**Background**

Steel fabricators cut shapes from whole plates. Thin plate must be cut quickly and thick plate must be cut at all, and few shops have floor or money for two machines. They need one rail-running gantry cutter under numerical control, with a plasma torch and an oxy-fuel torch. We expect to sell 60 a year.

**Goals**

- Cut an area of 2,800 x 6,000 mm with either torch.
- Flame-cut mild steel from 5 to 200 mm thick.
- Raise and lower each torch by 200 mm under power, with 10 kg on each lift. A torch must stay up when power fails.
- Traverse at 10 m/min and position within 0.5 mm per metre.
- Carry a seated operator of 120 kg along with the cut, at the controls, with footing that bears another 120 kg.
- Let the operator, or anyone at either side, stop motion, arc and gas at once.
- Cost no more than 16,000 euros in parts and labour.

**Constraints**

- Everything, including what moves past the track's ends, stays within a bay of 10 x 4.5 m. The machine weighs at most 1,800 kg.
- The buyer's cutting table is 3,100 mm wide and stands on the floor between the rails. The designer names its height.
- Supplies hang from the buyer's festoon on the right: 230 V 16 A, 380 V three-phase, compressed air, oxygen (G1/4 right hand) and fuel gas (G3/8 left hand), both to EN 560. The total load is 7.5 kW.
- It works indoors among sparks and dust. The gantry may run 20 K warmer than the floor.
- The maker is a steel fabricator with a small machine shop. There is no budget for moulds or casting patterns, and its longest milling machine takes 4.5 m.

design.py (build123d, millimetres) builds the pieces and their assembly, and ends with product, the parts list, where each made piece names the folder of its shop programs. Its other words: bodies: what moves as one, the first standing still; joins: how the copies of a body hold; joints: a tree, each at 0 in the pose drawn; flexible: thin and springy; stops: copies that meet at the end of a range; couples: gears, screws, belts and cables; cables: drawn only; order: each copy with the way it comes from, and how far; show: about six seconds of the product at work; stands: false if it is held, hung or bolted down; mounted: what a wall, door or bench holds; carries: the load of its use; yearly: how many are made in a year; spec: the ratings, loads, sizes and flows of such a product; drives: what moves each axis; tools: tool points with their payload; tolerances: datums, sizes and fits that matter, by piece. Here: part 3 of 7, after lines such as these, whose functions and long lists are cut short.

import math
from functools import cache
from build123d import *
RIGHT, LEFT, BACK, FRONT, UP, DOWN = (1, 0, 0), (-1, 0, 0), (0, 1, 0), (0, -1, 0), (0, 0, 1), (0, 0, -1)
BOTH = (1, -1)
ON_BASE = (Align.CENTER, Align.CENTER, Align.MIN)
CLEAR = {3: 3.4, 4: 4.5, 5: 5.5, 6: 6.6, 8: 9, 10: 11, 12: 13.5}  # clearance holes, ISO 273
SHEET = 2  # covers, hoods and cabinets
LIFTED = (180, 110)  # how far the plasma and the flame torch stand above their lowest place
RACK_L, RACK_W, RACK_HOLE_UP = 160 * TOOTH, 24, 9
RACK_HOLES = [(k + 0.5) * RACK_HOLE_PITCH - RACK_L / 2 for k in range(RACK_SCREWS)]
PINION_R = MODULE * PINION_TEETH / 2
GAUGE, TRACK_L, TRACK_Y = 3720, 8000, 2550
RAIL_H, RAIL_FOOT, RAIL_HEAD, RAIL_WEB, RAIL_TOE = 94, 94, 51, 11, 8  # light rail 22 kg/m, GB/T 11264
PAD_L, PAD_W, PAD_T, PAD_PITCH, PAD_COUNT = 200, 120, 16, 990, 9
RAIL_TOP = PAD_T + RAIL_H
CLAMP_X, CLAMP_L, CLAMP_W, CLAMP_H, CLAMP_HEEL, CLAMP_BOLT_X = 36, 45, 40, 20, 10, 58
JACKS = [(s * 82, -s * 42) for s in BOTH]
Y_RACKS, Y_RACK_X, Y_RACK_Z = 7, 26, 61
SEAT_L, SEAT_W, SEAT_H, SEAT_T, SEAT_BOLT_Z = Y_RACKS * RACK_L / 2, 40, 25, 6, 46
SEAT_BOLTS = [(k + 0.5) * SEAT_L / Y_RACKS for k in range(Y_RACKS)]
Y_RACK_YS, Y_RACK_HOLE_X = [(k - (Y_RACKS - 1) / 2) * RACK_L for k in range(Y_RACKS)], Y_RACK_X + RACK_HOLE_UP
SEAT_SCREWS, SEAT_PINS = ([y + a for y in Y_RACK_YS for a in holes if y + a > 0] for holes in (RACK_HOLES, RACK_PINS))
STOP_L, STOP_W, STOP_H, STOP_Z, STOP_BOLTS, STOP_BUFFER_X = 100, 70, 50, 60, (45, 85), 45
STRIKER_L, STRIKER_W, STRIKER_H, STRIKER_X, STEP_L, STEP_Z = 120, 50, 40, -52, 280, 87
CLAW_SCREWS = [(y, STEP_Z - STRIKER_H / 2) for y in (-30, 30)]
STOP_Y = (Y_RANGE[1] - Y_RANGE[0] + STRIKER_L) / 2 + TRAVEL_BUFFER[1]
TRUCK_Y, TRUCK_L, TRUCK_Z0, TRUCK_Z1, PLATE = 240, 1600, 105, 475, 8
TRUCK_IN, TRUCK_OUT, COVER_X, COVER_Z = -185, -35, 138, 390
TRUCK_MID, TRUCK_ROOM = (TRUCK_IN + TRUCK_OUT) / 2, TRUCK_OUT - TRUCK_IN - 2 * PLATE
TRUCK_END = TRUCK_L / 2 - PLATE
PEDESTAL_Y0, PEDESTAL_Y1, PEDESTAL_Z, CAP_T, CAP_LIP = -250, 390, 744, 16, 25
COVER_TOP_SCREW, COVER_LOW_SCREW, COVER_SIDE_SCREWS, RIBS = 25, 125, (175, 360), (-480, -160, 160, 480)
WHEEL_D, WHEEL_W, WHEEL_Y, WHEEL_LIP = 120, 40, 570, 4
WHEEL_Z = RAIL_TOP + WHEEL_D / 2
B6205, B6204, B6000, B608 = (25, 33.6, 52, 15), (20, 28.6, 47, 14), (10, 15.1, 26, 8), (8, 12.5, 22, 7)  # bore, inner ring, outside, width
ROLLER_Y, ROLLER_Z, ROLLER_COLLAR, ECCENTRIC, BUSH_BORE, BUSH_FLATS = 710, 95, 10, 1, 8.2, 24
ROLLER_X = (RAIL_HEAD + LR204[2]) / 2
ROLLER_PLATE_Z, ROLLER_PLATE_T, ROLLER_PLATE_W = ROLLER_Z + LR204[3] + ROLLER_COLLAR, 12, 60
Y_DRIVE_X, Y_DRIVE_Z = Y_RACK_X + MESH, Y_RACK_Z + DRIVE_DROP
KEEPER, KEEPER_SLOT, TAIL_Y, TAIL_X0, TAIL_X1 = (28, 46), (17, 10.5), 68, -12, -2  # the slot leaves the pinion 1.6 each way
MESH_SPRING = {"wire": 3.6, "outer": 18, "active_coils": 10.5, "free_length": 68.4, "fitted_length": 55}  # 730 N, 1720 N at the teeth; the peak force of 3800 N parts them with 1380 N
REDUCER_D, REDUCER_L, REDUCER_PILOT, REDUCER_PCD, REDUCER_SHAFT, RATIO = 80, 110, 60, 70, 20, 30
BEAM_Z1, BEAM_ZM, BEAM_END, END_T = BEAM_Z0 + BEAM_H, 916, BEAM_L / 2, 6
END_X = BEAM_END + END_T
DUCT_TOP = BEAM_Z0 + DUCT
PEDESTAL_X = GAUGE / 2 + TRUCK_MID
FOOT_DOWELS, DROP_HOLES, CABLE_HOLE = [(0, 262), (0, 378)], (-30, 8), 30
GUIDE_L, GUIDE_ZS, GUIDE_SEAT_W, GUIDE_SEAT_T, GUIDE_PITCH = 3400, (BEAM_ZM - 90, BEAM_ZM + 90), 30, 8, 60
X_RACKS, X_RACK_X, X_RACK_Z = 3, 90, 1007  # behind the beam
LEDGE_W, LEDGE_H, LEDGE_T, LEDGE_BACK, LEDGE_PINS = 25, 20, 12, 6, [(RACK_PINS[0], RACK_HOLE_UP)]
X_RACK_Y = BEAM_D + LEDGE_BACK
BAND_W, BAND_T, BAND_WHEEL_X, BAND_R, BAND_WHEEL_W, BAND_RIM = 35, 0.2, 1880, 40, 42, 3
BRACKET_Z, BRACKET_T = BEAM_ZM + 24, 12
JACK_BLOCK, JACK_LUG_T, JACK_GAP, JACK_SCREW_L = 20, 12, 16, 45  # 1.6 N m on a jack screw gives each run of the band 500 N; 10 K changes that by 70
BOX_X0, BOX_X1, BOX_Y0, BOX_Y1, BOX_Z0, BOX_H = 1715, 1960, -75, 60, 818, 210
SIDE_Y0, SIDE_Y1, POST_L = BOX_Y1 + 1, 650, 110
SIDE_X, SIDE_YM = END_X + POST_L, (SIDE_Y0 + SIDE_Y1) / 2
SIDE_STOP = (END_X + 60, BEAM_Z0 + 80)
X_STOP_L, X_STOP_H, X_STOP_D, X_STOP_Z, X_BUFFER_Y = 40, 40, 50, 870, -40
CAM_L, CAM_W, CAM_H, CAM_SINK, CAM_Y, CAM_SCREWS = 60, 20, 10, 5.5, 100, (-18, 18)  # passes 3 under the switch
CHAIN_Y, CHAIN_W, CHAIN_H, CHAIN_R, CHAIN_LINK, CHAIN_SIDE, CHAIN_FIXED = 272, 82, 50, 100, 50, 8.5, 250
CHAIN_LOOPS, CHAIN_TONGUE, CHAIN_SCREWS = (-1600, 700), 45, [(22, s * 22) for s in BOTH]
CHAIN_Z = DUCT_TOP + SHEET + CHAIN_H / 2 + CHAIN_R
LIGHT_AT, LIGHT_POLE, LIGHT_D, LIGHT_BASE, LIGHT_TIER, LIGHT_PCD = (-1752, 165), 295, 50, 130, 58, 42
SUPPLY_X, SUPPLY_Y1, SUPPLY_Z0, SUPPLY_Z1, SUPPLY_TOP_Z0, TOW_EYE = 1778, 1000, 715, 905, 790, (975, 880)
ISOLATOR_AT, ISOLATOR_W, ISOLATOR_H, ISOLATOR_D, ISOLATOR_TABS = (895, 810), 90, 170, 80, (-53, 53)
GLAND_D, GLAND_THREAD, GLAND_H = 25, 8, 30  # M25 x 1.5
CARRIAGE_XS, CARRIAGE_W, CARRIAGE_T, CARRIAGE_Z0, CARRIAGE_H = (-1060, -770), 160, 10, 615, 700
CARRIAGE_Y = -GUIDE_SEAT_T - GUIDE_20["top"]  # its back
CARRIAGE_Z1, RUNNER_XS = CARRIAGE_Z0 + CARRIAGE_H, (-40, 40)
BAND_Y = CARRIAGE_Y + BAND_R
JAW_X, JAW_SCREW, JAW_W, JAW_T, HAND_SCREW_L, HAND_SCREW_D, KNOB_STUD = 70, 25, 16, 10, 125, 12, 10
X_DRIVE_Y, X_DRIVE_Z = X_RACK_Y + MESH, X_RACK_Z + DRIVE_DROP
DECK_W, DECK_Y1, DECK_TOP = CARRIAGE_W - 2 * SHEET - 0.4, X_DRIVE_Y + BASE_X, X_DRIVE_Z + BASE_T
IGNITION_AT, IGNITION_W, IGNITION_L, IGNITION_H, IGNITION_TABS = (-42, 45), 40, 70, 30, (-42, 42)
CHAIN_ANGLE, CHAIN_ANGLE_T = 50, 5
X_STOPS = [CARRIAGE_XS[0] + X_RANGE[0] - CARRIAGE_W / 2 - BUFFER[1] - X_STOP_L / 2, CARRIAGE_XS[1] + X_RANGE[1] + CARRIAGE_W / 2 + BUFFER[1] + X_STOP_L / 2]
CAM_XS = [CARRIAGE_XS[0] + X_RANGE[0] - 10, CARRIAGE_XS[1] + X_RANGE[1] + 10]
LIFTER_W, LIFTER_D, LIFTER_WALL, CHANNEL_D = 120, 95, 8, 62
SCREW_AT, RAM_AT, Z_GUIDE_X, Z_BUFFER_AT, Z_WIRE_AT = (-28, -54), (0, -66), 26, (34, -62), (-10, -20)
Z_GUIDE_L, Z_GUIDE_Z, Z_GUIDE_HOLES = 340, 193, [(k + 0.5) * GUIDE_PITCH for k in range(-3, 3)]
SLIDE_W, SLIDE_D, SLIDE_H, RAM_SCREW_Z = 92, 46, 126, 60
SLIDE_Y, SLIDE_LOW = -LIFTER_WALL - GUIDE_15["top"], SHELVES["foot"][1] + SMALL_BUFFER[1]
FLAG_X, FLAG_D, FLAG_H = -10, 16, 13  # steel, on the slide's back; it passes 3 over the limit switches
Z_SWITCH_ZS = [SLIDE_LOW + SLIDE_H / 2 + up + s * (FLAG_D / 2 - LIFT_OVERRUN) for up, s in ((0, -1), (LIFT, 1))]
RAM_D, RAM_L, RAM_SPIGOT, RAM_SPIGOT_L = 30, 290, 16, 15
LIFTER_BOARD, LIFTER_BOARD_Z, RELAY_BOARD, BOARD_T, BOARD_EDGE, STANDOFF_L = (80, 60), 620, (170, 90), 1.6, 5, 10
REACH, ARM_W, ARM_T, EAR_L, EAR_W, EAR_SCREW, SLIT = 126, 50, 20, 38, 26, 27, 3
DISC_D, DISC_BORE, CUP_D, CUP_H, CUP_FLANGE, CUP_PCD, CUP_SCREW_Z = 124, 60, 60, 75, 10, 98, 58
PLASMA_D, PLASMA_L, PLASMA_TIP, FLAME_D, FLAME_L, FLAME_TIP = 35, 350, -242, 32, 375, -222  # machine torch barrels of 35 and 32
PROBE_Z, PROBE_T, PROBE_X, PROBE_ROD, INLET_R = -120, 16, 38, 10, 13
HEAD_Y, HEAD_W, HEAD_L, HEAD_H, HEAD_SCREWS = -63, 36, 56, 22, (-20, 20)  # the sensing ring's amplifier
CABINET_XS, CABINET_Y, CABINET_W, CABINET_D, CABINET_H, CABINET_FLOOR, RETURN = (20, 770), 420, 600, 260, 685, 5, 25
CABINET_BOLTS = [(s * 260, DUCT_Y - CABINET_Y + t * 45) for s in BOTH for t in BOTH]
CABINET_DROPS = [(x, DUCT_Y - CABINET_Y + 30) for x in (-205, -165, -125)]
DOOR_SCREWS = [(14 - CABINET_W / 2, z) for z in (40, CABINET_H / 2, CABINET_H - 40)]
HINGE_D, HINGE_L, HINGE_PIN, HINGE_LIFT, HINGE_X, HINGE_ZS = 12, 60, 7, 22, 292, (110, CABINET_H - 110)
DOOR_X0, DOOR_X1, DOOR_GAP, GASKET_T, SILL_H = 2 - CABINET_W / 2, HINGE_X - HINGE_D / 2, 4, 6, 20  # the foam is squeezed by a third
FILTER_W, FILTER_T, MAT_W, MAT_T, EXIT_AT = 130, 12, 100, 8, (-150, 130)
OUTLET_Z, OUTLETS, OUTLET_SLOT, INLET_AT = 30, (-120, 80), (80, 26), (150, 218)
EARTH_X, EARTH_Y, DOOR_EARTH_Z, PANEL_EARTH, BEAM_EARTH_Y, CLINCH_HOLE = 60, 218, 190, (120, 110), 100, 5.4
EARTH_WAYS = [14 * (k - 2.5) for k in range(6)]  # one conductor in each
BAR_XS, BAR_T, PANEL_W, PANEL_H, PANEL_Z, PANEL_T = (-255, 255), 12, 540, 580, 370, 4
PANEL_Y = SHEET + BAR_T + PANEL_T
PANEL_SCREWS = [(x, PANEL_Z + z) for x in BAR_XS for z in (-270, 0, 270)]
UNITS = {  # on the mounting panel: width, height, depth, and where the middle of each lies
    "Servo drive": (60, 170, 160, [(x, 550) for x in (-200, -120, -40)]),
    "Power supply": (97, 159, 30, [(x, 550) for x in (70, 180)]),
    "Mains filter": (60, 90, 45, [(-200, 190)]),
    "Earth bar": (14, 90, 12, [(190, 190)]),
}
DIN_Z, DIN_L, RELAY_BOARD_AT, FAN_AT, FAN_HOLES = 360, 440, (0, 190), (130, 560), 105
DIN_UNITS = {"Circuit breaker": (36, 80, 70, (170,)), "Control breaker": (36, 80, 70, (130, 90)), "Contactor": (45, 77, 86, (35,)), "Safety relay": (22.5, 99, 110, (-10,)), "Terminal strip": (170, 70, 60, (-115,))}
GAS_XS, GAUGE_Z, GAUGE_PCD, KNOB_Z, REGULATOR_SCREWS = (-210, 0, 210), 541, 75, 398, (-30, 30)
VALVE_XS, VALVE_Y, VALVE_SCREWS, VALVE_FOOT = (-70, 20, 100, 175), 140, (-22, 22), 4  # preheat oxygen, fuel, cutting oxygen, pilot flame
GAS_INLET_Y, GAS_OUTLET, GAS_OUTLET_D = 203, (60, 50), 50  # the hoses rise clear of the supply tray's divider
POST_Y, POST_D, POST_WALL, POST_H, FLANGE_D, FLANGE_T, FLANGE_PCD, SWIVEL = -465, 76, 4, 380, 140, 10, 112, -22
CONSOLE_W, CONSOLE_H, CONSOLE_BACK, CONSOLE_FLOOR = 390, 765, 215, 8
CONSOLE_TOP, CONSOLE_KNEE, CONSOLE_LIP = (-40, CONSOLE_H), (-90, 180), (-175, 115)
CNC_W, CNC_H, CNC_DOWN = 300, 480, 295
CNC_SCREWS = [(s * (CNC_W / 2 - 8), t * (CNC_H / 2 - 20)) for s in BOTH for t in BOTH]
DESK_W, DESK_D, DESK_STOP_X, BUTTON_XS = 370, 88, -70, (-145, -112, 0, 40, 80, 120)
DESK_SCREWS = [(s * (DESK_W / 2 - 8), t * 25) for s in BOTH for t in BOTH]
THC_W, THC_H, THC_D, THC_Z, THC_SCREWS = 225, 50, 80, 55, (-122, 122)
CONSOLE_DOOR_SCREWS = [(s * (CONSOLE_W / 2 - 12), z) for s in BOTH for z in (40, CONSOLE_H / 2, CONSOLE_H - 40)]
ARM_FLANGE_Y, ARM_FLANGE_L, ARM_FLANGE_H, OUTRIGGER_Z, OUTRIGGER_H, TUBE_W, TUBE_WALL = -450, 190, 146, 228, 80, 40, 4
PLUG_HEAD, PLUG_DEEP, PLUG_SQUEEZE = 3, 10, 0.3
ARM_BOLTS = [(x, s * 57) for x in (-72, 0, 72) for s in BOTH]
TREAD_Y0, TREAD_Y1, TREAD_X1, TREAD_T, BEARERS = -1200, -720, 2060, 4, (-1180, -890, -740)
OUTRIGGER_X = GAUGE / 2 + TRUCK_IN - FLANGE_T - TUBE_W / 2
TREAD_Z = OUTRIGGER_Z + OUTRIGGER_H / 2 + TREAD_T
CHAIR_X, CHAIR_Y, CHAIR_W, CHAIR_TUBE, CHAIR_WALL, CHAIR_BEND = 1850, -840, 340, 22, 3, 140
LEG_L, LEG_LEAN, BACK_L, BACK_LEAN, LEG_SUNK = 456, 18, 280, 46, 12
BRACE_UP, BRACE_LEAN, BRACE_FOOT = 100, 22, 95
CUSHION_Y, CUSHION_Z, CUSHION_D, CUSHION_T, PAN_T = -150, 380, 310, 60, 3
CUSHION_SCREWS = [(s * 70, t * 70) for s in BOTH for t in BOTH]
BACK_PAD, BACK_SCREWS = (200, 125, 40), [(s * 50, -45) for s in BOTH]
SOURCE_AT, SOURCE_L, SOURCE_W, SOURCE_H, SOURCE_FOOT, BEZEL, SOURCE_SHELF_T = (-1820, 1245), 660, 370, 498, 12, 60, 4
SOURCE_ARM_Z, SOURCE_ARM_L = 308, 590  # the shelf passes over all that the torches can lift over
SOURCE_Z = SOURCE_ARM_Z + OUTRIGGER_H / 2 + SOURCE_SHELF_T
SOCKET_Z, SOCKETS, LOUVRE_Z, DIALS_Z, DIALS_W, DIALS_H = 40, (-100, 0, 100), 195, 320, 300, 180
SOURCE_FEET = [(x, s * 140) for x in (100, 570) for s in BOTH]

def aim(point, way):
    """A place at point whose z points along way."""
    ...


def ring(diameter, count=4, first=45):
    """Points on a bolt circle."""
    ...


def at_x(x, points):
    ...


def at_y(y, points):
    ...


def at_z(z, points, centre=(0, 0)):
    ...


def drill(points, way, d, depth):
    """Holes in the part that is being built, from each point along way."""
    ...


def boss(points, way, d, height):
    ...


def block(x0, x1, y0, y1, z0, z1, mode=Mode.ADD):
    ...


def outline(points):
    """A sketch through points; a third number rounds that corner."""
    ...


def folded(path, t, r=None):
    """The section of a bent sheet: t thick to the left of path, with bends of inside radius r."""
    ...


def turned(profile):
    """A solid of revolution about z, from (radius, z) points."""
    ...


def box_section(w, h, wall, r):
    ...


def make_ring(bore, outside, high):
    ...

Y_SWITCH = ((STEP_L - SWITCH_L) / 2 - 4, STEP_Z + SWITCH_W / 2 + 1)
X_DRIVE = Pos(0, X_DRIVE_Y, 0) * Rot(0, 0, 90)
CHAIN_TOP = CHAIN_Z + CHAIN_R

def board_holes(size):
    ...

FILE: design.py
def make_sensing_head():
    with BuildPart() as head:
        with BuildSketch():
            RectangleRounded(HEAD_W, HEAD_L, 4)
        extrude(amount=-HEAD_H)
        boss([(-HEAD_W / 2, y, -HEAD_H / 2) for y in (-10, 10)], LEFT, 9, 10)  # sockets for the coaxial lead and the signal cable
        drill([(0, y, 0) for y in HEAD_SCREWS], DOWN, CLEAR[4], HEAD_H)
    return head.part


def make_sensing_ring():
    """Its stem stands on the origin, the ring lies round the nozzle."""
    with BuildPart() as probe:
        boss([(0, 0, 0)], UP, PROBE_ROD, 125)
        boss([(0, 0, 45)], UP, 16, 30)  # insulator
        with Locations((PROBE_X, 0, 0)):
            Cylinder(PROBE_X + 5, 4, align=ON_BASE)
            Cylinder(PROBE_X - 12, 4, align=ON_BASE, mode=Mode.SUBTRACT)
    return probe.part


def make_igniter():
    """A pilot burner that sparks inside its tube and throws its flame at a spot 10 under the nozzle."""
    with BuildPart() as igniter:
        with BuildLine() as path:
            FilletPolyline((0, 0, 110), (0, 0, 25), (-18, 0, 0), radius=20)
        with BuildSketch(Plane.XY.offset(110)):
            Circle(PROBE_ROD / 2)
            Circle(PROBE_ROD / 2 - 1.5, mode=Mode.SUBTRACT)
        sweep(path=path.wire())
        add(turned([(1, 110), (PROBE_ROD / 2, 110), (PROBE_ROD / 2, 113), (2.5, 113), (2.5, 124), (1, 124)]))  # gas jet and barb
        boss([(0, 4, 55)], BACK, 6, 18)  # the electrode's terminal
        drill([(-PROBE_ROD / 2, 0, 72)], RIGHT, 3, PROBE_ROD)  # air holes
    return igniter.part


# Cabinets
def cabinet_shell():
    x = CABINET_W / 2
    with BuildPart() as shell:
        extrude(folded([(RETURN - x, CABINET_D), (-x, CABINET_D), (-x, 0), (x, 0), (x, CABINET_D), (x - RETURN, CABINET_D)], SHEET), amount=CABINET_H, dir=UP)
        drill(at_y(CABINET_D, DOOR_SCREWS), FRONT, CLINCH_HOLE, SHEET)
    return shell.part


FAN_PATTERN = [(s * FAN_HOLES / 2, t * FAN_HOLES / 2) for s in BOTH for t in BOTH]
FAN_SCREWS, EXIT_SCREWS = ([(at[0] + a, at[1] + b) for a, b in FAN_PATTERN] for at in (FAN_AT, EXIT_AT))


def grille():
    with BuildSketch() as slots:
        with GridLocations(1, 11, 1, 8):
            SlotOverall(84, 6)
    return slots.sketch


def make_electrical_cabinet():
    with BuildPart() as shell:
        add(cabinet_shell())
        with BuildSketch(Plane.XZ):  # cable outlets to the chains
            with Locations(*[(x, OUTLET_Z) for x in OUTLETS]):
                SlotOverall(*OUTLET_SLOT)
        extrude(amount=-SHEET, mode=Mode.SUBTRACT)
        extrude(Plane.YZ.offset(CABINET_W / 2) * Pos(*FAN_AT) * grille(), amount=SHEET, dir=LEFT, mode=Mode.SUBTRACT)  # the fan blows in through a filter
        drill(at_x(CABINET_W / 2, FAN_SCREWS), LEFT, CLEAR[4], SHEET)
    return shell.part


def make_outlet_grommet():
    w, h = OUTLET_SLOT
    with BuildPart() as grommet:
        for grow, amount in ((4, 1.5), (0.4, -4)):
            with BuildSketch():
                SlotOverall(w + grow, h + grow)
                SlotOverall(w - 10, 8, mode=Mode.SUBTRACT)  # its lips close round the cables
            extrude(amount=amount)
    return grommet.part


GAUGE_SCREWS = [(x + a, GAUGE_Z + b) for x in GAS_XS for a, b in ring(GAUGE_PCD, 3, 90)]
KNOB_SCREWS = [(x, KNOB_Z + z) for x in GAS_XS for z in REGULATOR_SCREWS]


def make_gas_cabinet():
    with BuildPart() as shell:
        add(cabinet_shell())
        drill([(x, 0, GAUGE_Z) for x in GAS_XS], BACK, 64, SHEET)
        drill(at_y(0, GAUGE_SCREWS), BACK, CLEAR[3], SHEET)
        drill([(x, 0, KNOB_Z) for x in GAS_XS], BACK, 46, SHEET)
        drill(at_y(0, KNOB_SCREWS), BACK, CLEAR[4], SHEET)
        drill(at_x(-CABINET_W / 2, [GAS_OUTLET]), RIGHT, GAS_OUTLET_D, SHEET)
    return shell.part


def cabinet_plate(t, *holes):
    x, y0, y1 = CABINET_W / 2 - SHEET, SHEET, CABINET_D - SHEET
    with BuildPart() as plate:
        extrude(outline([(-x, y0, SHEET), (x, y0, SHEET), (x, y1, SHEET), (-x, y1, SHEET)]), amount=t, dir=UP)
        for points, d in holes:
            drill(at_z(0, points), UP, d, t)
    return plate.part


def make_cabinet_roof():
    return cabinet_plate(SHEET)


VALVE_BOLTS = [(x + a, VALVE_Y) for x in VALVE_XS for a in VALVE_SCREWS]


def make_electrical_floor():
    return cabinet_plate(CABINET_FLOOR, (CABINET_BOLTS, 7), (CABINET_DROPS, CABLE_HOLE + 1), ([INLET_AT], GLAND_D), ([(EARTH_X, EARTH_Y)], CLEAR[6]), ([(EARTH_X, BEAM_EARTH_Y)], 28))


def make_gas_floor():
    return cabinet_plate(CABINET_FLOOR, (CABINET_BOLTS, 7), (CABINET_DROPS, CABLE_HOLE + 1), ([(x, GAS_INLET_Y) for x in GAS_XS], GLAND_D), (VALVE_BOLTS, 4))


def make_door_sill():
    with BuildPart() as sill:
        block(RETURN - CABINET_W / 2, CABINET_W / 2 - RETURN, -SHEET, 0, 0, SILL_H)
    return sill.part


def make_hinge_pin_half():
    r, pin = HINGE_D / 2, HINGE_PIN / 2 - 0.05
    return turned([(0, -HINGE_L / 2), (r, -HINGE_L / 2, 4), (r, 0), (pin, 0), (pin, HINGE_LIFT - 1), (pin - 1, HINGE_LIFT), (0, HINGE_LIFT)])


def make_hinge_socket_half():
    r, bore = HINGE_D / 2, HINGE_PIN / 2
    return turned([(bore, 0), (r, 0), (r, HINGE_L / 2, 4), (0, HINGE_L / 2), (0, HINGE_LIFT + 1), (bore, HINGE_LIFT + 1)])


def door(x0, x1, h, screws, t=SHEET):
    """A door's blank, whose inside lies on y = 0."""
    with BuildPart() as panel:
        with BuildSketch(Plane.XZ):
            with Locations(((x0 + x1) / 2, h / 2)):
                RectangleRounded(x1 - x0, h, 4)
        extrude(amount=-t)
        drill(at_y(0, screws), BACK, 5, t)
    return panel.part


def gasket(x0, x1, h, screws, opening, sill):
    with BuildPart() as frame:
        add(door(x0, x1, h, screws, GASKET_T))
        block(-opening / 2, opening / 2, 0, GASKET_T, sill, h - sill, Mode.SUBTRACT)
    return frame.part


def make_door_gasket():
    return gasket(DOOR_X0, DOOR_X1 - 1, CABINET_H, DOOR_SCREWS, CABINET_W - 2 * RETURN, SILL_H)


def make_electrical_door():
    with BuildPart() as panel:
        add(door(DOOR_X0, DOOR_X1, CABINET_H, DOOR_SCREWS))
        extrude(Plane.XZ * Pos(*EXIT_AT) * grille(), amount=SHEET, dir=BACK, mode=Mode.SUBTRACT)
        drill(at_y(0, EXIT_SCREWS), BACK, CLEAR[4], SHEET)
        drill([(EARTH_X, 0, DOOR_EARTH_Z)], BACK, CLEAR[6], SHEET)
    return panel.part


def make_gas_door():
    with BuildPart() as panel:
        add(door(DOOR_X0, DOOR_X1, CABINET_H, DOOR_SCREWS))
        with BuildSketch(Plane.XZ):  # vents, so that no leaked gas can gather
            with Locations((0, 100), (0, CABINET_H - 110)):
                with GridLocations(100, 14, 3, 4):
                    SlotOverall(80, 6)
        extrude(amount=-SHEET, mode=Mode.SUBTRACT)
    return panel.part


def make_panel_bar():
    with BuildPart() as bar:
        block(-10, 10, 0, BAR_T, -PANEL_H / 2, PANEL_H / 2)
        drill([(0, 0, z - PANEL_Z) for _, z in PANEL_SCREWS[:3]], BACK, 6, BAR_T)
    return bar.part


def unit_screws(name):
    return [(x, z + s * (UNITS[name][1] / 2 + 7)) for x, z in UNITS[name][3] for s in BOTH]


DIN_SCREWS = [(s * (DIN_L / 2 - 10), DIN_Z) for s in BOTH]
RELAY_POSTS = [(RELAY_BOARD_AT[0] + a, RELAY_BOARD_AT[1] + b) for a, b in board_holes(RELAY_BOARD)]


def make_mounting_panel():
    with BuildPart() as panel:
        block(-PANEL_W / 2, PANEL_W / 2, -PANEL_T, 0, PANEL_Z - PANEL_H / 2, PANEL_Z + PANEL_H / 2)
        drill(at_y(0, PANEL_SCREWS + [PANEL_EARTH]), FRONT, CLEAR[6], PANEL_T)
        drill(at_y(0, [p for name in UNITS for p in unit_screws(name)] + DIN_SCREWS), FRONT, 4, PANEL_T)
        drill(at_y(0, RELAY_POSTS), FRONT, 3, PANEL_T)
    return panel.part


def make_panel_unit(name):
    """A bought unit with a fixing tab above and below; its back lies on y = 0."""
    w, h, d, _ = UNITS[name]
    with BuildPart() as unit:
        block(-w / 2, w / 2, 0, d, -h / 2, h / 2)
        block(-12, 12, 0, 2, -h / 2 - 14, h / 2 + 14)
        drill([(0, 0, s * (h / 2 + 7)) for s in BOTH], BACK, CLEAR[4], 2)
        if name == "Servo drive":
            for k in range(4):  # heat sink
                block(w / 2 - 5 - 5 * k, w / 2 - 2 - 5 * k, 8, d - 50, -h / 2, h / 2, Mode.SUBTRACT)
            for z in (-55, -5, 40):  # sockets for motor, encoder and commands
                block(-16, 0, d, d + 14, z - 17, z + 17)
        elif name == "Earth bar":
            drill([(0, d, z) for z in EARTH_WAYS], FRONT, 5, 4)
        else:
            block(6 - w / 2, w / 2 - 6, d - 12, d, -h / 2, 14 - h / 2, Mode.SUBTRACT)  # terminals
    return unit.part


def make_din_rail():  # EN 60715, 35 x 7.5
    half = [(13.5, 0), (13.5, 6.5), (17.5, 6.5), (17.5, 7.5), (12.5, 7.5), (12.5, 1)]
    with BuildPart() as rail:
        extrude(Plane.YZ * outline([(y, z) for z, y in half] + [(y, -z) for z, y in half[::-1]]), amount=DIN_L / 2, both=True)
        drill([(x, 0, 0) for x, _ in DIN_SCREWS], BACK, CLEAR[4], 1)
    return rail.part


def make_din_unit(name):
    w, h, d, _ = DIN_UNITS[name]
    with BuildPart() as unit:
        block(-w / 2, w / 2, 3, d - 18, -h / 2, h / 2)
        block(-w / 2, w / 2, 3, d, -h / 4, h / 4)
        block(-w / 2, w / 2, 3, 7.5, -14.5, 14.5, Mode.SUBTRACT)
        block(-w / 2, w / 2, 6.5, 7.5, -17.5, 17.5, Mode.SUBTRACT)  # the foot that clips on the rail
        count = max(round(w / 12), 2)
        drill([((k + 0.5) * w / count - w / 2, d - 18, s * 3 * h / 8) for k in range(count) for s in BOTH], FRONT, 5.4, 5)
    return unit.part


def make_fan():
    with BuildPart() as fan:
        with BuildSketch():
            RectangleRounded(120, 120, 6)
            Circle(57, mode=Mode.SUBTRACT)
            Circle(22)
            with PolarLocations(38, 7):
                Rectangle(42, 14, rotation=20)
        extrude(amount=25)
        drill(at_z(0, FAN_PATTERN), UP, CLEAR[4], 25)
    return fan.part


def make_filter():
    """A louvred frame over a mat; its back lies on z = 0."""
    with BuildPart() as frame:
        with BuildSketch():
            RectangleRounded(FILTER_W, FILTER_W, 6)
            add(grille(), mode=Mode.SUBTRACT)
        extrude(amount=FILTER_T)
        with BuildSketch():
            RectangleRounded(MAT_W, MAT_W, 10)
        extrude(amount=MAT_T, mode=Mode.SUBTRACT)
        drill(at_z(0, FAN_PATTERN), UP, CLEAR[4], FILTER_T)
    return frame.part


def make_filter_mat():
    with BuildPart() as mat:
        with BuildSketch():
            RectangleRounded(MAT_W, MAT_W, 10)
        extrude(amount=MAT_T)
    return mat.part


def make_gauge():
    with BuildPart() as gauge:
        add(turned([(0, -42), (6.5, -42), (6.5, -26), (31, -26), (31, 0), (42.5, 0), (42.5, 2), (34, 2), (32, 9), (29, 9), (29, 3), (0, 3)]))
        drill(at_z(0, ring(GAUGE_PCD, 3, 90)), UP, CLEAR[3], 2)
    return gauge.part


def make_gauge_dial():
    with BuildPart() as dial:
        Cylinder(28.9, 1, align=ON_BASE)
        with Locations((0, 0, 1)):
            with PolarLocations(24, 9, -45, 270, endpoint=True):
                Box(6, 1, 0.6, mode=Mode.SUBTRACT)
    return dial.part


def make_gauge_pointer():
    with BuildPart() as pointer:
        extrude(outline([(-8, -2), (24, -0.5), (24, 0.5), (-8, 2)]), amount=1, dir=UP)
        Cylinder(4, 1.5, align=ON_BASE)
    return pointer.part


def make_regulator():
    with BuildPart() as body:
        with BuildSketch():
            SlotOverall(76, 48, rotation=90)
        extrude(amount=-12)
        boss([(0, 0, -12)], DOWN, 46, 50)
        boss([(0, -36, -44)], BACK, 14, 72)  # inlet below, outlet above
        boss([(0, 0, 0)], UP, 30, 14)
        drill([(0, y, 0) for y in REGULATOR_SCREWS], DOWN, 4, 9)
        drill([(0, 0, 14)], DOWN, 12, 24)
    return body.part


def make_regulator_knob():
    with BuildPart() as knob:
        add(turned([(0, -18), (6, -18), (6, 0), (17, 0), (17, 22), (22, 26), (22, 62, 4), (0, 62)]))
        drill(at_z(26, ring(47, 10, 0)), UP, 6, 36)
    return knob.part


def make_solenoid_valve():
    with BuildPart() as valve:
        block(-16, 16, -30, 30, 0, VALVE_FOOT)
        block(-20, 20, -14, 14, VALVE_FOOT, 30)
        boss([(-30, 0, 17)], RIGHT, 14, 60)
        boss([(0, 0, 30)], UP, 28, 42)  # coil
        drill([(0, y, 0) for y in VALVE_SCREWS], UP, CLEAR[4], VALVE_FOOT)
    return valve.part


def make_stop_button():
    with BuildPart() as body:
        add(turned([(0, -18), (11, -18), (11, 0), (14.75, 0), (14.75, 11), (0, 11)]))
        block(-7.5, 7.5, -7.5, 7.5, -47, -18)
    return body.part


def make_stop_button_head():
    return turned([(0, 11), (9, 11), (9, 20), (15, 20), (15, 33, 7), (0, 33)])


@cache
def make_push_button():
    return turned([(0, -30), (7, -30), (7, -14), (8, -14), (8, 0), (10.5, 0), (10.5, 4), (8, 4), (8, 8, 1.5), (0, 8)])


# Console
def face_between(top, low, down):
    """A place on the console's front, so far down the line from top to low; its z looks out."""
    run = (Vector(0, *low) - Vector(0, *top)).normalized()
    return Plane(Vector(0, *top) + run * down, x_dir=RIGHT, z_dir=(0, run.Z, -run.Y)).location


CNC_FACE = face_between(CONSOLE_TOP, CONSOLE_KNEE, CNC_DOWN)
DESK_FACE = face_between(CONSOLE_KNEE, CONSOLE_LIP, math.dist(CONSOLE_KNEE, CONSOLE_LIP) / 2)
THC_FACE = face_between(CONSOLE_LIP, (CONSOLE_LIP[0], 0), CONSOLE_LIP[1] - THC_Z)
CONSOLE_PATH = [(CONSOLE_BACK, CONSOLE_H), CONSOLE_TOP, CONSOLE_KNEE, CONSOLE_LIP, (CONSOLE_LIP[0], 0)]
CONSOLE_WINDOWS = [(CNC_FACE, CNC_W - 30, CNC_H - 30, CNC_SCREWS), (DESK_FACE, DESK_W - 36, DESK_D - 30, DESK_SCREWS), (THC_FACE, THC_W + 1, THC_H + 1, [(x, 0) for x in THC_SCREWS])]


def make_console_front():
    with BuildPart() as front:
        extrude(Plane.YZ * folded(CONSOLE_PATH, SHEET), amount=CONSOLE_W / 2 - SHEET, both=True)
        for face, w, h, screws in CONSOLE_WINDOWS:
            with BuildSketch(Plane(face)):
                Rectangle(w, h)
                with Locations(*screws):
                    Circle(CLINCH_HOLE / 2)
            extrude(amount=-SHEET, mode=Mode.SUBTRACT)
    return front.part


def make_console_side():
    rear, top, knee, lip, low = CONSOLE_PATH
    with BuildPart() as side:
        extrude(Plane.YZ * outline([rear, (*top, 2 * SHEET), (*knee, SHEET), (*lip, 2 * SHEET), low, (CONSOLE_BACK, 0)]), amount=SHEET / 2, both=True)
    return side.part


def make_console_floor():
    x = CONSOLE_W / 2 - SHEET
    with BuildPart() as floor:
        block(-x, x, CONSOLE_LIP[0] + SHEET, CONSOLE_BACK, 0, CONSOLE_FLOOR)
        drill([(0, 0, 0)], UP, 50, CONSOLE_FLOOR)
        drill(at_z(0, ring(FLANGE_PCD)), UP, 8, CONSOLE_FLOOR)
    return floor.part


def make_door_strip():
    with BuildPart() as strip:
        block(-10, 10, -5, 0, CONSOLE_FLOOR, CONSOLE_H - SHEET)
        drill([(0, 0, z) for _, z in CONSOLE_DOOR_SCREWS[:3]], FRONT, 4, 5)
    return strip.part


def make_console_door():
    return door(SHEET - CONSOLE_W / 2, CONSOLE_W / 2 - SHEET, CONSOLE_H, CONSOLE_DOOR_SCREWS)


def make_console_gasket():
    return gasket(SHEET - CONSOLE_W / 2, CONSOLE_W / 2 - SHEET, CONSOLE_H, CONSOLE_DOOR_SCREWS, CONSOLE_W - 44, CONSOLE_FLOOR)


def make_post():
    return make_ring(POST_D - 2 * POST_WALL, POST_D, POST_H - 2 * FLANGE_T)


def make_post_flange():
    with BuildPart() as flange:
        Cylinder(FLANGE_D / 2, FLANGE_T, align=ON_BASE)
        drill([(0, 0, 0)], UP, 50, FLANGE_T)
        drill(at_z(0, ring(FLANGE_PCD)), UP, CLEAR[8], FLANGE_T)
    return flange.part


def make_switch_panel():
    with BuildPart() as panel:
        with BuildSketch():
            RectangleRounded(DESK_W, DESK_D, 3)
        extrude(amount=SHEET)
        drill(at_z(0, DESK_SCREWS), UP, CLEAR[4], SHEET)
        drill([(x, 0, 0) for x in BUTTON_XS], UP, 16.2, SHEET)
        drill([(DESK_STOP_X, 0, 0)], UP, 22.3, SHEET)
    return panel.part


SCREEN_W, SCREEN_H, SCREEN_Y, KEY_PITCH = 236, 200, 105, 19
KEYPADS = {"Letter keys": (3, 6, (-72, -165)), "Number keys": (3, 6, (100, -165)), "Arrow keys": (4, 2, (14, -127)), "Function keys": (12, 1, (0, -70))}  # columns, rows, middle


def make_cnc():
    with BuildPart() as cnc:
        with BuildSketch():
            RectangleRounded(CNC_W, CNC_H, 8)
        extrude(amount=6)
        block(17 - CNC_W / 2, CNC_W / 2 - 17, 17 - CNC_H / 2, CNC_H / 2 - 17, -60, 0)
        block(-SCREEN_W / 2, SCREEN_W / 2, SCREEN_Y - SCREEN_H / 2, SCREEN_Y + SCREEN_H / 2, 2, 6, Mode.SUBTRACT)
        boss([(-120, -205, 6)], UP, 20, 3)  # USB socket's cap
        boss([(14 + x, -190 + y, 6) for x, y in ring(44, 4, 0)], UP, 18, 2)  # jog keys
        drill(at_z(0, CNC_SCREWS), UP, CLEAR[4], 6)
    return cnc.part


def make_screen():
    with BuildPart() as screen:
        Box(SCREEN_W - 3, SCREEN_H - 3, 2, align=ON_BASE)
    return screen.part


def make_screen_gasket():
    with BuildPart() as gasket:
        Box(SCREEN_W - 3, SCREEN_H - 3, 1, align=ON_BASE)
        Box(SCREEN_W - 15, SCREEN_H - 15, 1, align=ON_BASE, mode=Mode.SUBTRACT)
    return gasket.part


def make_keypad(name):
    columns, rows, _ = KEYPADS[name]
    with BuildPart() as pad:
        Box(columns * KEY_PITCH - 3, rows * KEY_PITCH - 3, 0.5, align=ON_BASE)
        with GridLocations(KEY_PITCH, KEY_PITCH, columns, rows):
            Box(KEY_PITCH - 4, KEY_PITCH - 4, 2.5, align=ON_BASE)
    return pad.part


def make_height_controller():
    with BuildPart() as unit:
        block(-THC_W / 2, THC_W / 2, -THC_H / 2, THC_H / 2, -THC_D, 0)
        block(-THC_W / 2 - 17, THC_W / 2 + 17, -THC_H / 2 - 12, THC_H / 2 + 12, 0, 3)
        block(20, 90, 6, 24, 2, 3, Mode.SUBTRACT)  # display
        boss([(x, -12, 3) for x in (-80, -45, 0, 40, 80)], UP, 16, 10)
        drill([(x, 0, 0) for x in THC_SCREWS], UP, CLEAR[4], 3)
    return unit.part


# Riding platform and seat
def make_outrigger_flange():
    with BuildPart() as flange:
        with BuildSketch():
            RectangleRounded(ARM_FLANGE_L, ARM_FLANGE_H, 20)
        extrude(amount=FLANGE_T)
        drill(at_z(0, ARM_BOLTS), UP, CLEAR[8], FLANGE_T)
    return flange.part


OUTRIGGER_L, BEARER_L = ARM_FLANGE_Y + ARM_FLANGE_L / 2 - 12 - TREAD_Y0, TREAD_X1 - OUTRIGGER_X - TUBE_W / 2


def make_outrigger(length=OUTRIGGER_L):
    with BuildPart() as tube:
        extrude(Plane.XZ * box_section(TUBE_W, OUTRIGGER_H, TUBE_WALL, TUBE_WALL + 2), amount=length, dir=BACK)
    return tube.part


def make_bearer():
    with BuildPart() as tube:
        extrude(Plane.YZ * box_section(TUBE_W, TUBE_W, TUBE_WALL, TUBE_WALL + 2), amount=BEARER_L, dir=RIGHT)
    return tube.part


def make_square_plug(high):
    """A ribbed insert that closes a hollow section; its head lies on z = 0, its shank below."""
    with BuildPart() as plug:
        with BuildSketch():
            RectangleRounded(TUBE_W - 0.4, high - 0.4, TUBE_WALL + 2)
        extrude(amount=PLUG_HEAD)
        extrude(box_section(TUBE_W - 2 * (TUBE_WALL - PLUG_SQUEEZE), high - 2 * (TUBE_WALL - PLUG_SQUEEZE), 2, 2.5), amount=PLUG_DEEP, dir=DOWN)
    return plug.part


def make_round_plug():
    r, head = CHAIR_TUBE / 2 - CHAIR_WALL + PLUG_SQUEEZE, CHAIR_TUBE / 2 - 0.3
    return turned([(0, 0), (r - 2, 0), (r - 2, -PLUG_DEEP), (r - 1, -PLUG_DEEP), (r, 1 - PLUG_DEEP), (r, 0), (head, 0), (head, PLUG_HEAD, 2), (0, PLUG_HEAD)])


def make_tread():
    x0, x1 = OUTRIGGER_X - TUBE_W / 2 - CHAIR_X, TREAD_X1 - CHAIR_X
    with BuildPart() as tread:
        with BuildSketch():
            add(outline([(x0, TREAD_Y0 - CHAIR_Y, 5), (x1, TREAD_Y0 - CHAIR_Y, 5), (x1, TREAD_Y1 - CHAIR_Y, 5), (x0, TREAD_Y1 - CHAIR_Y, 5)]))
            with Locations(*[(s * CHAIR_W / 2, 0.5) for s in BOTH]):  # the seat's legs stand in these
                SlotOverall(CHAIR_TUBE + 3, CHAIR_TUBE + 0.2, rotation=90, mode=Mode.SUBTRACT)
        extrude(amount=-TREAD_T)
    return tread.part


def leaning(angle):
    return Vector(0, -math.sin(math.radians(angle)), math.cos(math.radians(angle)))


KNEE = leaning(LEG_LEAN) * LEG_L
BACK_TOP = KNEE + leaning(BACK_LEAN) * BACK_L
FRAME_PATH = [p + Vector(s * CHAIR_W / 2, 0, 0) for s in (-1, 1) for p in (leaning(LEG_LEAN) * -LEG_SUNK, KNEE, BACK_TOP)[::-s]]
BRACE_START = leaning(LEG_LEAN) * BRACE_UP
BRACE_KNEE = BRACE_START + leaning(90 + BRACE_LEAN) * ((BRACE_START.Z - CHAIR_TUBE / 2) / math.sin(math.radians(BRACE_LEAN)))
BRACE_PATH = [BRACE_START - leaning(90 + BRACE_LEAN) * 25, BRACE_KNEE, BRACE_KNEE + Vector(0, -BRACE_FOOT, 0)]


def bent_tube(points):
    with BuildPart() as tube:
        with BuildLine() as path:
            FilletPolyline(*points, radius=CHAIR_BEND)
        with BuildSketch(Plane(points[0], z_dir=points[1] - points[0])):
            Circle(CHAIR_TUBE / 2)
            Circle(CHAIR_TUBE / 2 - CHAIR_WALL, mode=Mode.SUBTRACT)
        sweep(path=path.wire())
    return tube.part


def make_seat_frame():
    return bent_tube(FRAME_PATH)


def make_seat_brace():
    return bent_tube(BRACE_PATH)


PAN_X = (CHAIR_W - CHAIR_TUBE) / 2


PAN_TAIL = BACK_TOP.Y + CHAIR_TUBE / 2 + PAN_T - CUSHION_Y


def make_seat_pan():
    with BuildPart() as pan:
        extrude(Plane.XZ.offset(-75) * folded([(PAN_X, -28), (PAN_X, 0), (-PAN_X, 0), (-PAN_X, -28)], PAN_T), amount=90, dir=FRONT)
        boss([(0, 0, 0)], DOWN, CUSHION_D - 30, PAN_T)
        block(-20, 20, PAN_TAIL, 0, -PAN_T, 0)  # the tail that the back's stay is welded to
        drill(at_z(0, CUSHION_SCREWS), DOWN, CLEAR[6], PAN_T)
    return pan.part


def make_back_plate():
    foot = CUSHION_Z - PAN_T - BACK_TOP.Z
    with BuildPart() as plate:
        half = [(10, foot), (10, -62, 10), (66, -62, 10), (66, -30, 10), (26, -18, 10), (26, 12, 10)]
        extrude(Plane.XZ * outline(half + [(-p[0], *p[1:]) for p in half[::-1]]), amount=PAN_T, dir=BACK)
        drill(at_y(0, BACK_SCREWS), BACK, CLEAR[6], PAN_T)
    return plate.part


def make_cushion():
    with BuildPart() as cushion:
        add(turned([(0, 0), (CUSHION_D / 2, 0, 10), (CUSHION_D / 2, CUSHION_T, 32), (0, CUSHION_T)]))
        drill(at_z(0, CUSHION_SCREWS), UP, 6, 14)
    return cushion.part


def make_back_pad():
    w, h, t = BACK_PAD
    with BuildPart() as pad:
        with BuildSketch(Plane.XZ):
            with Locations((0, -30)):
                SlotOverall(w, h)
        extrude(amount=-t)
        fillet(pad.edges().group_by(Axis.Y)[-1], 22)
        drill(at_y(0, BACK_SCREWS), BACK, 6, 14)
    return pad.part


# Plasma source
def make_source_arm():
    return make_outrigger(SOURCE_ARM_L)


def make_source_shelf():
    y = SOURCE_W / 2 + 8
    with BuildPart() as tray:
        extrude(Plane.YZ.offset(30) * folded([(-y, 45), (-y, 0), (y, 0), (y, 45)], SOURCE_SHELF_T), amount=SOURCE_L - 60, dir=RIGHT)
        drill(at_z(0, SOURCE_FEET), UP, CLEAR[8], SOURCE_SHELF_T)
    return tray.part


def make_source_case():
    with BuildPart() as case:
        block(BEZEL, SOURCE_L - BEZEL, 4 - SOURCE_W / 2, SOURCE_W / 2 - 4, SOURCE_FOOT, SOURCE_FOOT + SOURCE_H)
        fillet(case.edges().filter_by(Axis.X).group_by(Axis.Z)[-1], 20)
        for s in BOTH:  # the seam between lid and side
            block(BEZEL, SOURCE_L - BEZEL, s * (SOURCE_W / 2 - 6), s * SOURCE_W / 2, DIALS_Z, DIALS_Z + 3, Mode.SUBTRACT)
        boss(at_z(0, SOURCE_FEET), UP, 44, SOURCE_FOOT)
        drill(at_z(0, SOURCE_FEET), UP, 8, 16)
    return case.part


def make_source_bezel(front=True):
    """Its outer face lies on x = 0."""
    y, top = SOURCE_W / 2, SOURCE_FOOT + SOURCE_H + 4
    shape = [(-y, SOURCE_FOOT, 8), (y, SOURCE_FOOT, 8), (y, top, 25), (y - 55, top + 6), (y - 95, top + 80, 25), (95 - y, top + 80, 25), (55 - y, top + 6), (-y, top, 25)]
    with BuildPart() as bezel:
        with BuildSketch(Plane.YZ):
            add(outline(shape))
            with Locations((0, top + 35)):  # the handle
                SlotOverall(140, 40, mode=Mode.SUBTRACT)
        extrude(amount=BEZEL)
        with BuildSketch(Plane.YZ):  # louvres
            with Locations((0, LOUVRE_Z)):
                with GridLocations(1, 18, 1, 12):
                    Rectangle(DIALS_W, 10)
        extrude(amount=12, mode=Mode.SUBTRACT)
        if front:
            block(0, 8, -DIALS_W / 2, DIALS_W / 2, DIALS_Z, DIALS_Z + DIALS_H, Mode.SUBTRACT)
            boss([(0, y, SOCKET_Z) for y in SOCKETS], LEFT, 42, 14)  # sockets for torch, pilot arc and work lead
            drill([(-14, y, SOCKET_Z) for y in SOCKETS], RIGHT, 22, 12)
        else:
            boss([(0, y, SOCKET_Z) for y in SOCKETS], LEFT, 26, 14)  # control socket, air inlet and mains gland
    return bezel.part


def make_source_panel():
    with BuildPart() as panel:
        block(5, 8, 1 - DIALS_W / 2, DIALS_W / 2 - 1, DIALS_Z + 1, DIALS_Z + DIALS_H - 1)
        boss([(5, y, DIALS_Z + 50) for y in (-90, 0, 90)], LEFT, 32, 20)
        block(2, 5, 20, 100, DIALS_Z + 115, DIALS_Z + 155)  # ammeter
        boss([(5, y, DIALS_Z + 135) for y in (-105, -70, -35)], LEFT, 10, 4)
    return panel.part

# Where the groups stand. Right comes before left, and plasma before flame.
HERE, ABOUT, OVER = Location(), Rot(0, 0, 180), Rot(180, 0, 0)
RAILS = [Pos(s * GAUGE / 2, TRACK_Y) * Rot(0, 0, 90 - s * 90) for s in BOTH]
TRUCKS = [Pos(s * GAUGE / 2, TRUCK_Y) * Rot(0, 0, 90 - s * 90) for s in BOTH]
MASTER = TRUCKS[:1]  # only the right rail guides sideways; the left truck floats on its plain wheels, and its sprung pinion follows
PEDESTALS = [Pos(s * PEDESTAL_X, TRUCK_Y) for s in BOTH]
CARRIAGES = [Pos(x, 0, 0) for x in CARRIAGE_XS]
LIFTERS = [c * Pos(0, CARRIAGE_Y - CARRIAGE_T, CARRIAGE_Z0) for c in CARRIAGES]
SLIDES = [lifter * Pos(0, 0, SLIDE_LOW + up) for lifter, up in zip(LIFTERS, LIFTED)]
RAMS = [slide * Pos(*RAM_AT, -RAM_L) for slide in SLIDES]
CUP, FLAME = RAMS[0] * Pos(0, -REACH, ARM_T), RAMS[1] * Pos(0, -REACH, 0)
PROBE, FLAME_TORCH = FLAME * Pos(0, 0, PROBE_Z), FLAME * Pos(0, 0, FLAME_TIP)
DRIVES = [t * Pos(Y_DRIVE_X, 0, Y_DRIVE_Z) for t in TRUCKS] + [CARRIAGES[1] * Pos(0, 0, X_DRIVE_Z) * X_DRIVE]
MOTORS = [drive * Pos(0, 0, REDUCER_L) for drive in DRIVES]
SPINDLES = [lifter * Pos(*SCREW_AT) for lifter in LIFTERS]
CABINETS = [Pos(x, CABINET_Y, DUCT_TOP) for x in CABINET_XS]
ELECTRICS, GAS = CABINETS
PANEL = ELECTRICS * Pos(0, PANEL_Y, 0)
POST = Pos(PEDESTAL_X, POST_Y, TRUCK_Z1)
CONSOLE = POST * Pos(0, 0, POST_H) * Rot(0, 0, SWIVEL)
DESK = CONSOLE * DESK_FACE
CHAIR = Pos(CHAIR_X, CHAIR_Y, TREAD_Z)
SEAT_BACK = CHAIR * Pos(0, BACK_TOP.Y + CHAIR_TUBE / 2, BACK_TOP.Z)
SOURCE = Pos(*SOURCE_AT, SOURCE_Z)
SIDE_COVERS = [Pos(s * SIDE_X, SIDE_YM) * Rot(0, 0, 90 - s * 90) for s in BOTH]
END_BOXES = [Pos(s * END_X, 0, BOX_Z0 + BOX_H / 2) * Rot(0, 90 - s * 90, 0) for s in BOTH]
BAND_WHEELS = [Pos(s * BAND_WHEEL_X, BAND_Y, BEAM_ZM) for s in BOTH]
BUFFER_BLOCKS = [Pos(x, 0, X_STOP_Z) * Rot(0, 90 - s * 90, 0) for x, s in zip(X_STOPS, BOTH)]
CHAINS = [Pos(x, CHAIN_Y, CHAIN_Z) * Rot(0, 0, 90 - s * 90) for x, s in zip(CHAIN_LOOPS, BOTH)]
CHAIN_BRACKETS = [c * Pos(-s * CARRIAGE_W / 2, CHAIN_Y, CHAIN_TOP - CHAIN_H / 2) * Rot(0, 0, 90 + s * 90) for c, s in zip(CARRIAGES, BOTH)]
CHAIN_ENDS = [bracket * Pos(CHAIN_ANGLE, 0) * ABOUT for bracket in CHAIN_BRACKETS] + [Pos(-s * CHAIN_FIXED, CHAIN_Y, DUCT_TOP + SHEET) * Rot(0, 0, 90 - s * 90) for s in BOTH]
STOP_BUTTONS = [DESK * Pos(DESK_STOP_X, 0, SHEET)] + [aim((s * SIDE_STOP[0], SIDE_Y1, SIDE_STOP[1]), BACK) for s in BOTH]


def each(frames, *places):
    return [frame * place for frame in frames for place in places]


def heads(frames, points, way):
    """Places for screws whose heads bear on points and look along way."""
    return each(frames, *[aim(p, way) for p in points])


def facing(point, z, x):
    return Plane(point, x_dir=x, z_dir=z).location


def tube_ends(path):
    return [aim(end, end - knee) for end, knee in (path[:2], path[:-3:-1])]


def meshed(drive, rack):
    """The pinion of a drive, turned until its teeth stand in the gaps of the rack."""
    along = (drive.inverse() * rack).position.Y
    return drive * Rot(0, 0, -math.degrees(along / PINION_R))


RACKS = each(RAILS, *[facing((Y_RACK_X, y, Y_RACK_Z + RACK_W / 2), RIGHT, BACK) for y in Y_RACK_YS])
RACKS += [facing((X_RACK_X + (k - 1) * RACK_L, X_RACK_Y, X_RACK_Z + RACK_W / 2), BACK, LEFT) for k in range(X_RACKS)]
PINIONS = [meshed(drive, rack) for drive, rack in zip(DRIVES, RACKS[::Y_RACKS])]
PADS = each(RAILS, *[Pos(0, (k - (PAD_COUNT - 1) / 2) * PAD_PITCH) for k in range(PAD_COUNT)])
RACK_SEATS = each(RAILS, *[Pos(RAIL_WEB / 2, s * SEAT_L / 2, Y_RACK_Z) for s in BOTH])
RACK_LEDGES = [Pos(X_RACK_X + (k - 1) * RACK_L, X_RACK_Y, X_RACK_Z) for k in range(X_RACKS)]
END_STOPS = each(RAILS, *[facing((-RAIL_WEB / 2, s * STOP_Y, STOP_Z), (0, 0, -s), LEFT) for s in BOTH])
AXLES = each(TRUCKS, *[aim((0, s * WHEEL_Y, WHEEL_Z), RIGHT) for s in BOTH])
WIPERS = each(TRUCKS, *[facing((0, s * TRUCK_END, RAIL_TOP), (0, -s, 0), (s, 0, 0)) for s in BOTH])
OUTER_ROLLERS, INNER_ROLLERS = (each(MASTER, *[Pos(side * ROLLER_X, s * ROLLER_Y - (side > 0) * ECCENTRIC, ROLLER_Z) for s in BOTH]) for side in BOTH)
ROLLERS = OUTER_ROLLERS + INNER_ROLLERS  # the outer ones are set, with the cover off
ROLLER_SCREWS = each(OUTER_ROLLERS, Pos(0, ECCENTRIC)) + INNER_ROLLERS
BAND_BEARINGS = each(BAND_WHEELS, Pos(0, 0, -B6204[3] / 2))
GUIDES = [facing((0, -GUIDE_SEAT_T, z), FRONT, RIGHT) for z in GUIDE_ZS]
Z_GUIDES = each(LIFTERS, facing((Z_GUIDE_X, -LIFTER_WALL, Z_GUIDE_Z), FRONT, UP))
SWITCHES = each(TRUCKS, *[facing((TRUCK_OUT - PLATE, s * Y_SWITCH[0], Y_SWITCH[1]), LEFT, BACK) for s in BOTH]) + each(CARRIAGES, Pos(0, CAM_Y, X_DRIVE_Z) * OVER)
SWITCHES += each(LIFTERS, *[facing((FLAG_X, -LIFTER_WALL, z), FRONT, UP) for z in Z_SWITCH_ZS])
FLAGS = each(SLIDES, aim((FLAG_X, SLIDE_Y, SLIDE_H / 2), BACK))
CAMS = [Pos(x, CAM_Y, BEAM_Z1) for x in CAM_XS]
JAW_XS = (JAW_X, -JAW_X)
HAND_SCREWS = [c * aim((x, CARRIAGE_Y - CARRIAGE_T, BEAM_ZM - JAW_SCREW), FRONT) for c, x in zip(CARRIAGES, JAW_XS)]
BOARDS = each(LIFTERS, facing((0, -LIFTER_WALL, LIFTER_BOARD_Z), FRONT, RIGHT)) + [PANEL * facing((RELAY_BOARD_AT[0], 0, RELAY_BOARD_AT[1]), BACK, LEFT)]
BOARD_POSTS = [board * Pos(*p) for board, size in zip(BOARDS, (LIFTER_BOARD, LIFTER_BOARD, RELAY_BOARD)) for p in board_holes(size)]
GAUGES = [GAS * facing((x, 0, GAUGE_Z), FRONT, RIGHT) for x in GAS_XS]
REGULATORS = [GAS * facing((x, SHEET, KNOB_Z), FRONT, RIGHT) for x in GAS_XS]
BUTTONS = [DESK * Pos(x, 0, SHEET) for x in BUTTON_XS]
CUP_POSTS = [CUP * Pos(*p, CUP_FLANGE) for p in ring(CUP_PCD, 3, -90)]
LIGHT = Pos(*LIGHT_AT, BEAM_Z1 + LIGHT_POLE + LIGHT_BASE)
CNC = CONSOLE * CNC_FACE
ARM_FLANGES = [truck * facing((TRUCK_IN, ARM_FLANGE_Y - TRUCK_Y, z), LEFT, FRONT) for truck, z in zip(TRUCKS, (OUTRIGGER_Z, SOURCE_ARM_Z))]
ARM_START = 2 * TRUCK_Y - TREAD_Y0 - OUTRIGGER_L
BEARER_Z = TREAD_Z - TREAD_T - TUBE_W / 2
BRACES = [CHAIR * Pos(s * (CHAIR_W / 2 - CHAIR_TUBE), 0) for s in BOTH]
DOORS = each(CABINETS, Pos(0, CABINET_D + DOOR_GAP)) + [CONSOLE * Pos(0, CONSOLE_BACK + DOOR_GAP)]
HINGES = each(CABINETS, *[Pos(HINGE_X, CABINET_D + HINGE_D / 2, z) for z in HINGE_ZS])
FILTERS = [ELECTRICS * facing((CABINET_W / 2, *FAN_AT), RIGHT, BACK), DOORS[0] * facing((EXIT_AT[0], SHEET, EXIT_AT[1]), BACK, LEFT)]
EARTH_STUDS = [ELECTRICS * aim((EARTH_X, EARTH_Y, 0), DOWN), PANEL * aim((PANEL_EARTH[0], -PANEL_T, PANEL_EARTH[1]), FRONT), DOORS[0] * aim((EARTH_X, SHEET, DOOR_EARTH_Z), BACK)]
SUPPLY = facing((SUPPLY_X, 0, 0), RIGHT, BACK)
ISOLATOR = SUPPLY * Pos(*ISOLATOR_AT)
JACK_BLOCKS = [Pos(s * BAND_WHEEL_X, BAND_Y, BRACKET_Z + BRACKET_T) * Rot(0, 0, 90 - s * 90) for s in BOTH]
JACK_LUGS = each(JACK_BLOCKS, Pos(-JACK_BLOCK / 2 - JACK_GAP, 0))
CROSS_RUNNERS = [guide * Pos(x + a, 0) * Rot(0, 0, 180 * (a < 0)) for x in CARRIAGE_XS for guide in GUIDES for a in RUNNER_XS]
IGNITION, SENSING_HEAD = CARRIAGES[1] * Pos(*IGNITION_AT, DECK_TOP), RAMS[1] * Pos(0, HEAD_Y)
SPRING_END = TAIL_X1 + MESH_SPRING["fitted_length"]

AT = {
    # Track
    "Rail pad": PADS,
    "Levelling screw": heads(PADS, at_z(30, JACKS), UP),
    "Rail": each(RAILS, Pos(0, 0, PAD_T), Pos(0, 0, PAD_T) * ABOUT),
    "Rail clamp": each(PADS, Pos(CLAMP_X, 0, PAD_T), ABOUT * Pos(CLAMP_X, 0, PAD_T)),
    "Clamp bolt": heads(PADS, [(s * CLAMP_BOLT_X, 0, PAD_T + CLAMP_H) for s in BOTH], UP),
    "Rack seat": RACK_SEATS,
    "Rack seat screw": heads(RAILS, [(RAIL_WEB / 2 + SEAT_T, s * y, SEAT_BOLT_Z) for s in BOTH for y in SEAT_BOLTS], RIGHT),
    "Rack": RACKS,
    "Rack screw": heads(RACKS, at_y(RACK_W / 2, [(x, RACK_HOLE_UP) for x in RACK_HOLES]), BACK),
    "Rack dowel": each(RAILS, *[facing((Y_RACK_HOLE_X, s * y, Y_RACK_Z + RACK_W), UP, BACK) for s in BOTH for y in SEAT_PINS]) + each(RACK_LEDGES, *[facing(p, UP, BACK) for p in at_z(RACK_W, LEDGE_PINS)]),
    "End stop": END_STOPS,
    "End stop screw": heads(END_STOPS, [(STOP_W, y, 0) for y in STOP_BOLTS], RIGHT),
    "Travel buffer": heads(END_STOPS, [(STOP_BUFFER_X, 0, 0)], FRONT),
    # Trucks
    "Seat side": [Pos(GAUGE / 2 + TRUCK_IN + PLATE / 2, TRUCK_Y)],
    "Source side": [Pos(-GAUGE / 2 - TRUCK_IN - PLATE / 2, TRUCK_Y)],
    "Truck web": [Pos(s * (GAUGE / 2 + TRUCK_OUT - PLATE / 2), TRUCK_Y) for s in BOTH],
    "Truck floor": each(TRUCKS, Pos(TRUCK_MID, 0, TRUCK_Z0)),
    "Striker": each(TRUCKS, Pos(STRIKER_X, 0, STEP_Z - STRIKER_H)),
    "Rail claw": TRUCKS,
    "Claw screw": heads(TRUCKS, at_x(STRIKER_X - STRIKER_W / 2, CLAW_SCREWS), LEFT),
    "Console deck": [PEDESTALS[0] * Pos(0, 0, TRUCK_Z1 - PLATE)],
    "Rear deck": each(PEDESTALS, Pos(0, 0, TRUCK_Z1 - PLATE)),
    "Front deck": [PEDESTALS[1] * Pos(0, 0, TRUCK_Z1 - PLATE)],
    "Pedestal wall": each(PEDESTALS, *[Pos(0, y, TRUCK_Z1 - PLATE) * Rot(90, 0, 0) for y in (PEDESTAL_Y0 + PLATE, PEDESTAL_Y1)]),
    "Pedestal cap": [Pos(s * PEDESTAL_X, 0, PEDESTAL_Z) for s in BOTH],
    "Nose": each(TRUCKS, *[Pos(0, s * (TRUCK_L - PLATE) / 2) for s in BOTH]),
    "Cover rib": each(TRUCKS, *[Pos(0, y) for y in RIBS]),
    "Roller plate": each(MASTER, *[Pos(0, s * ROLLER_Y, ROLLER_PLATE_Z) for s in BOTH]),
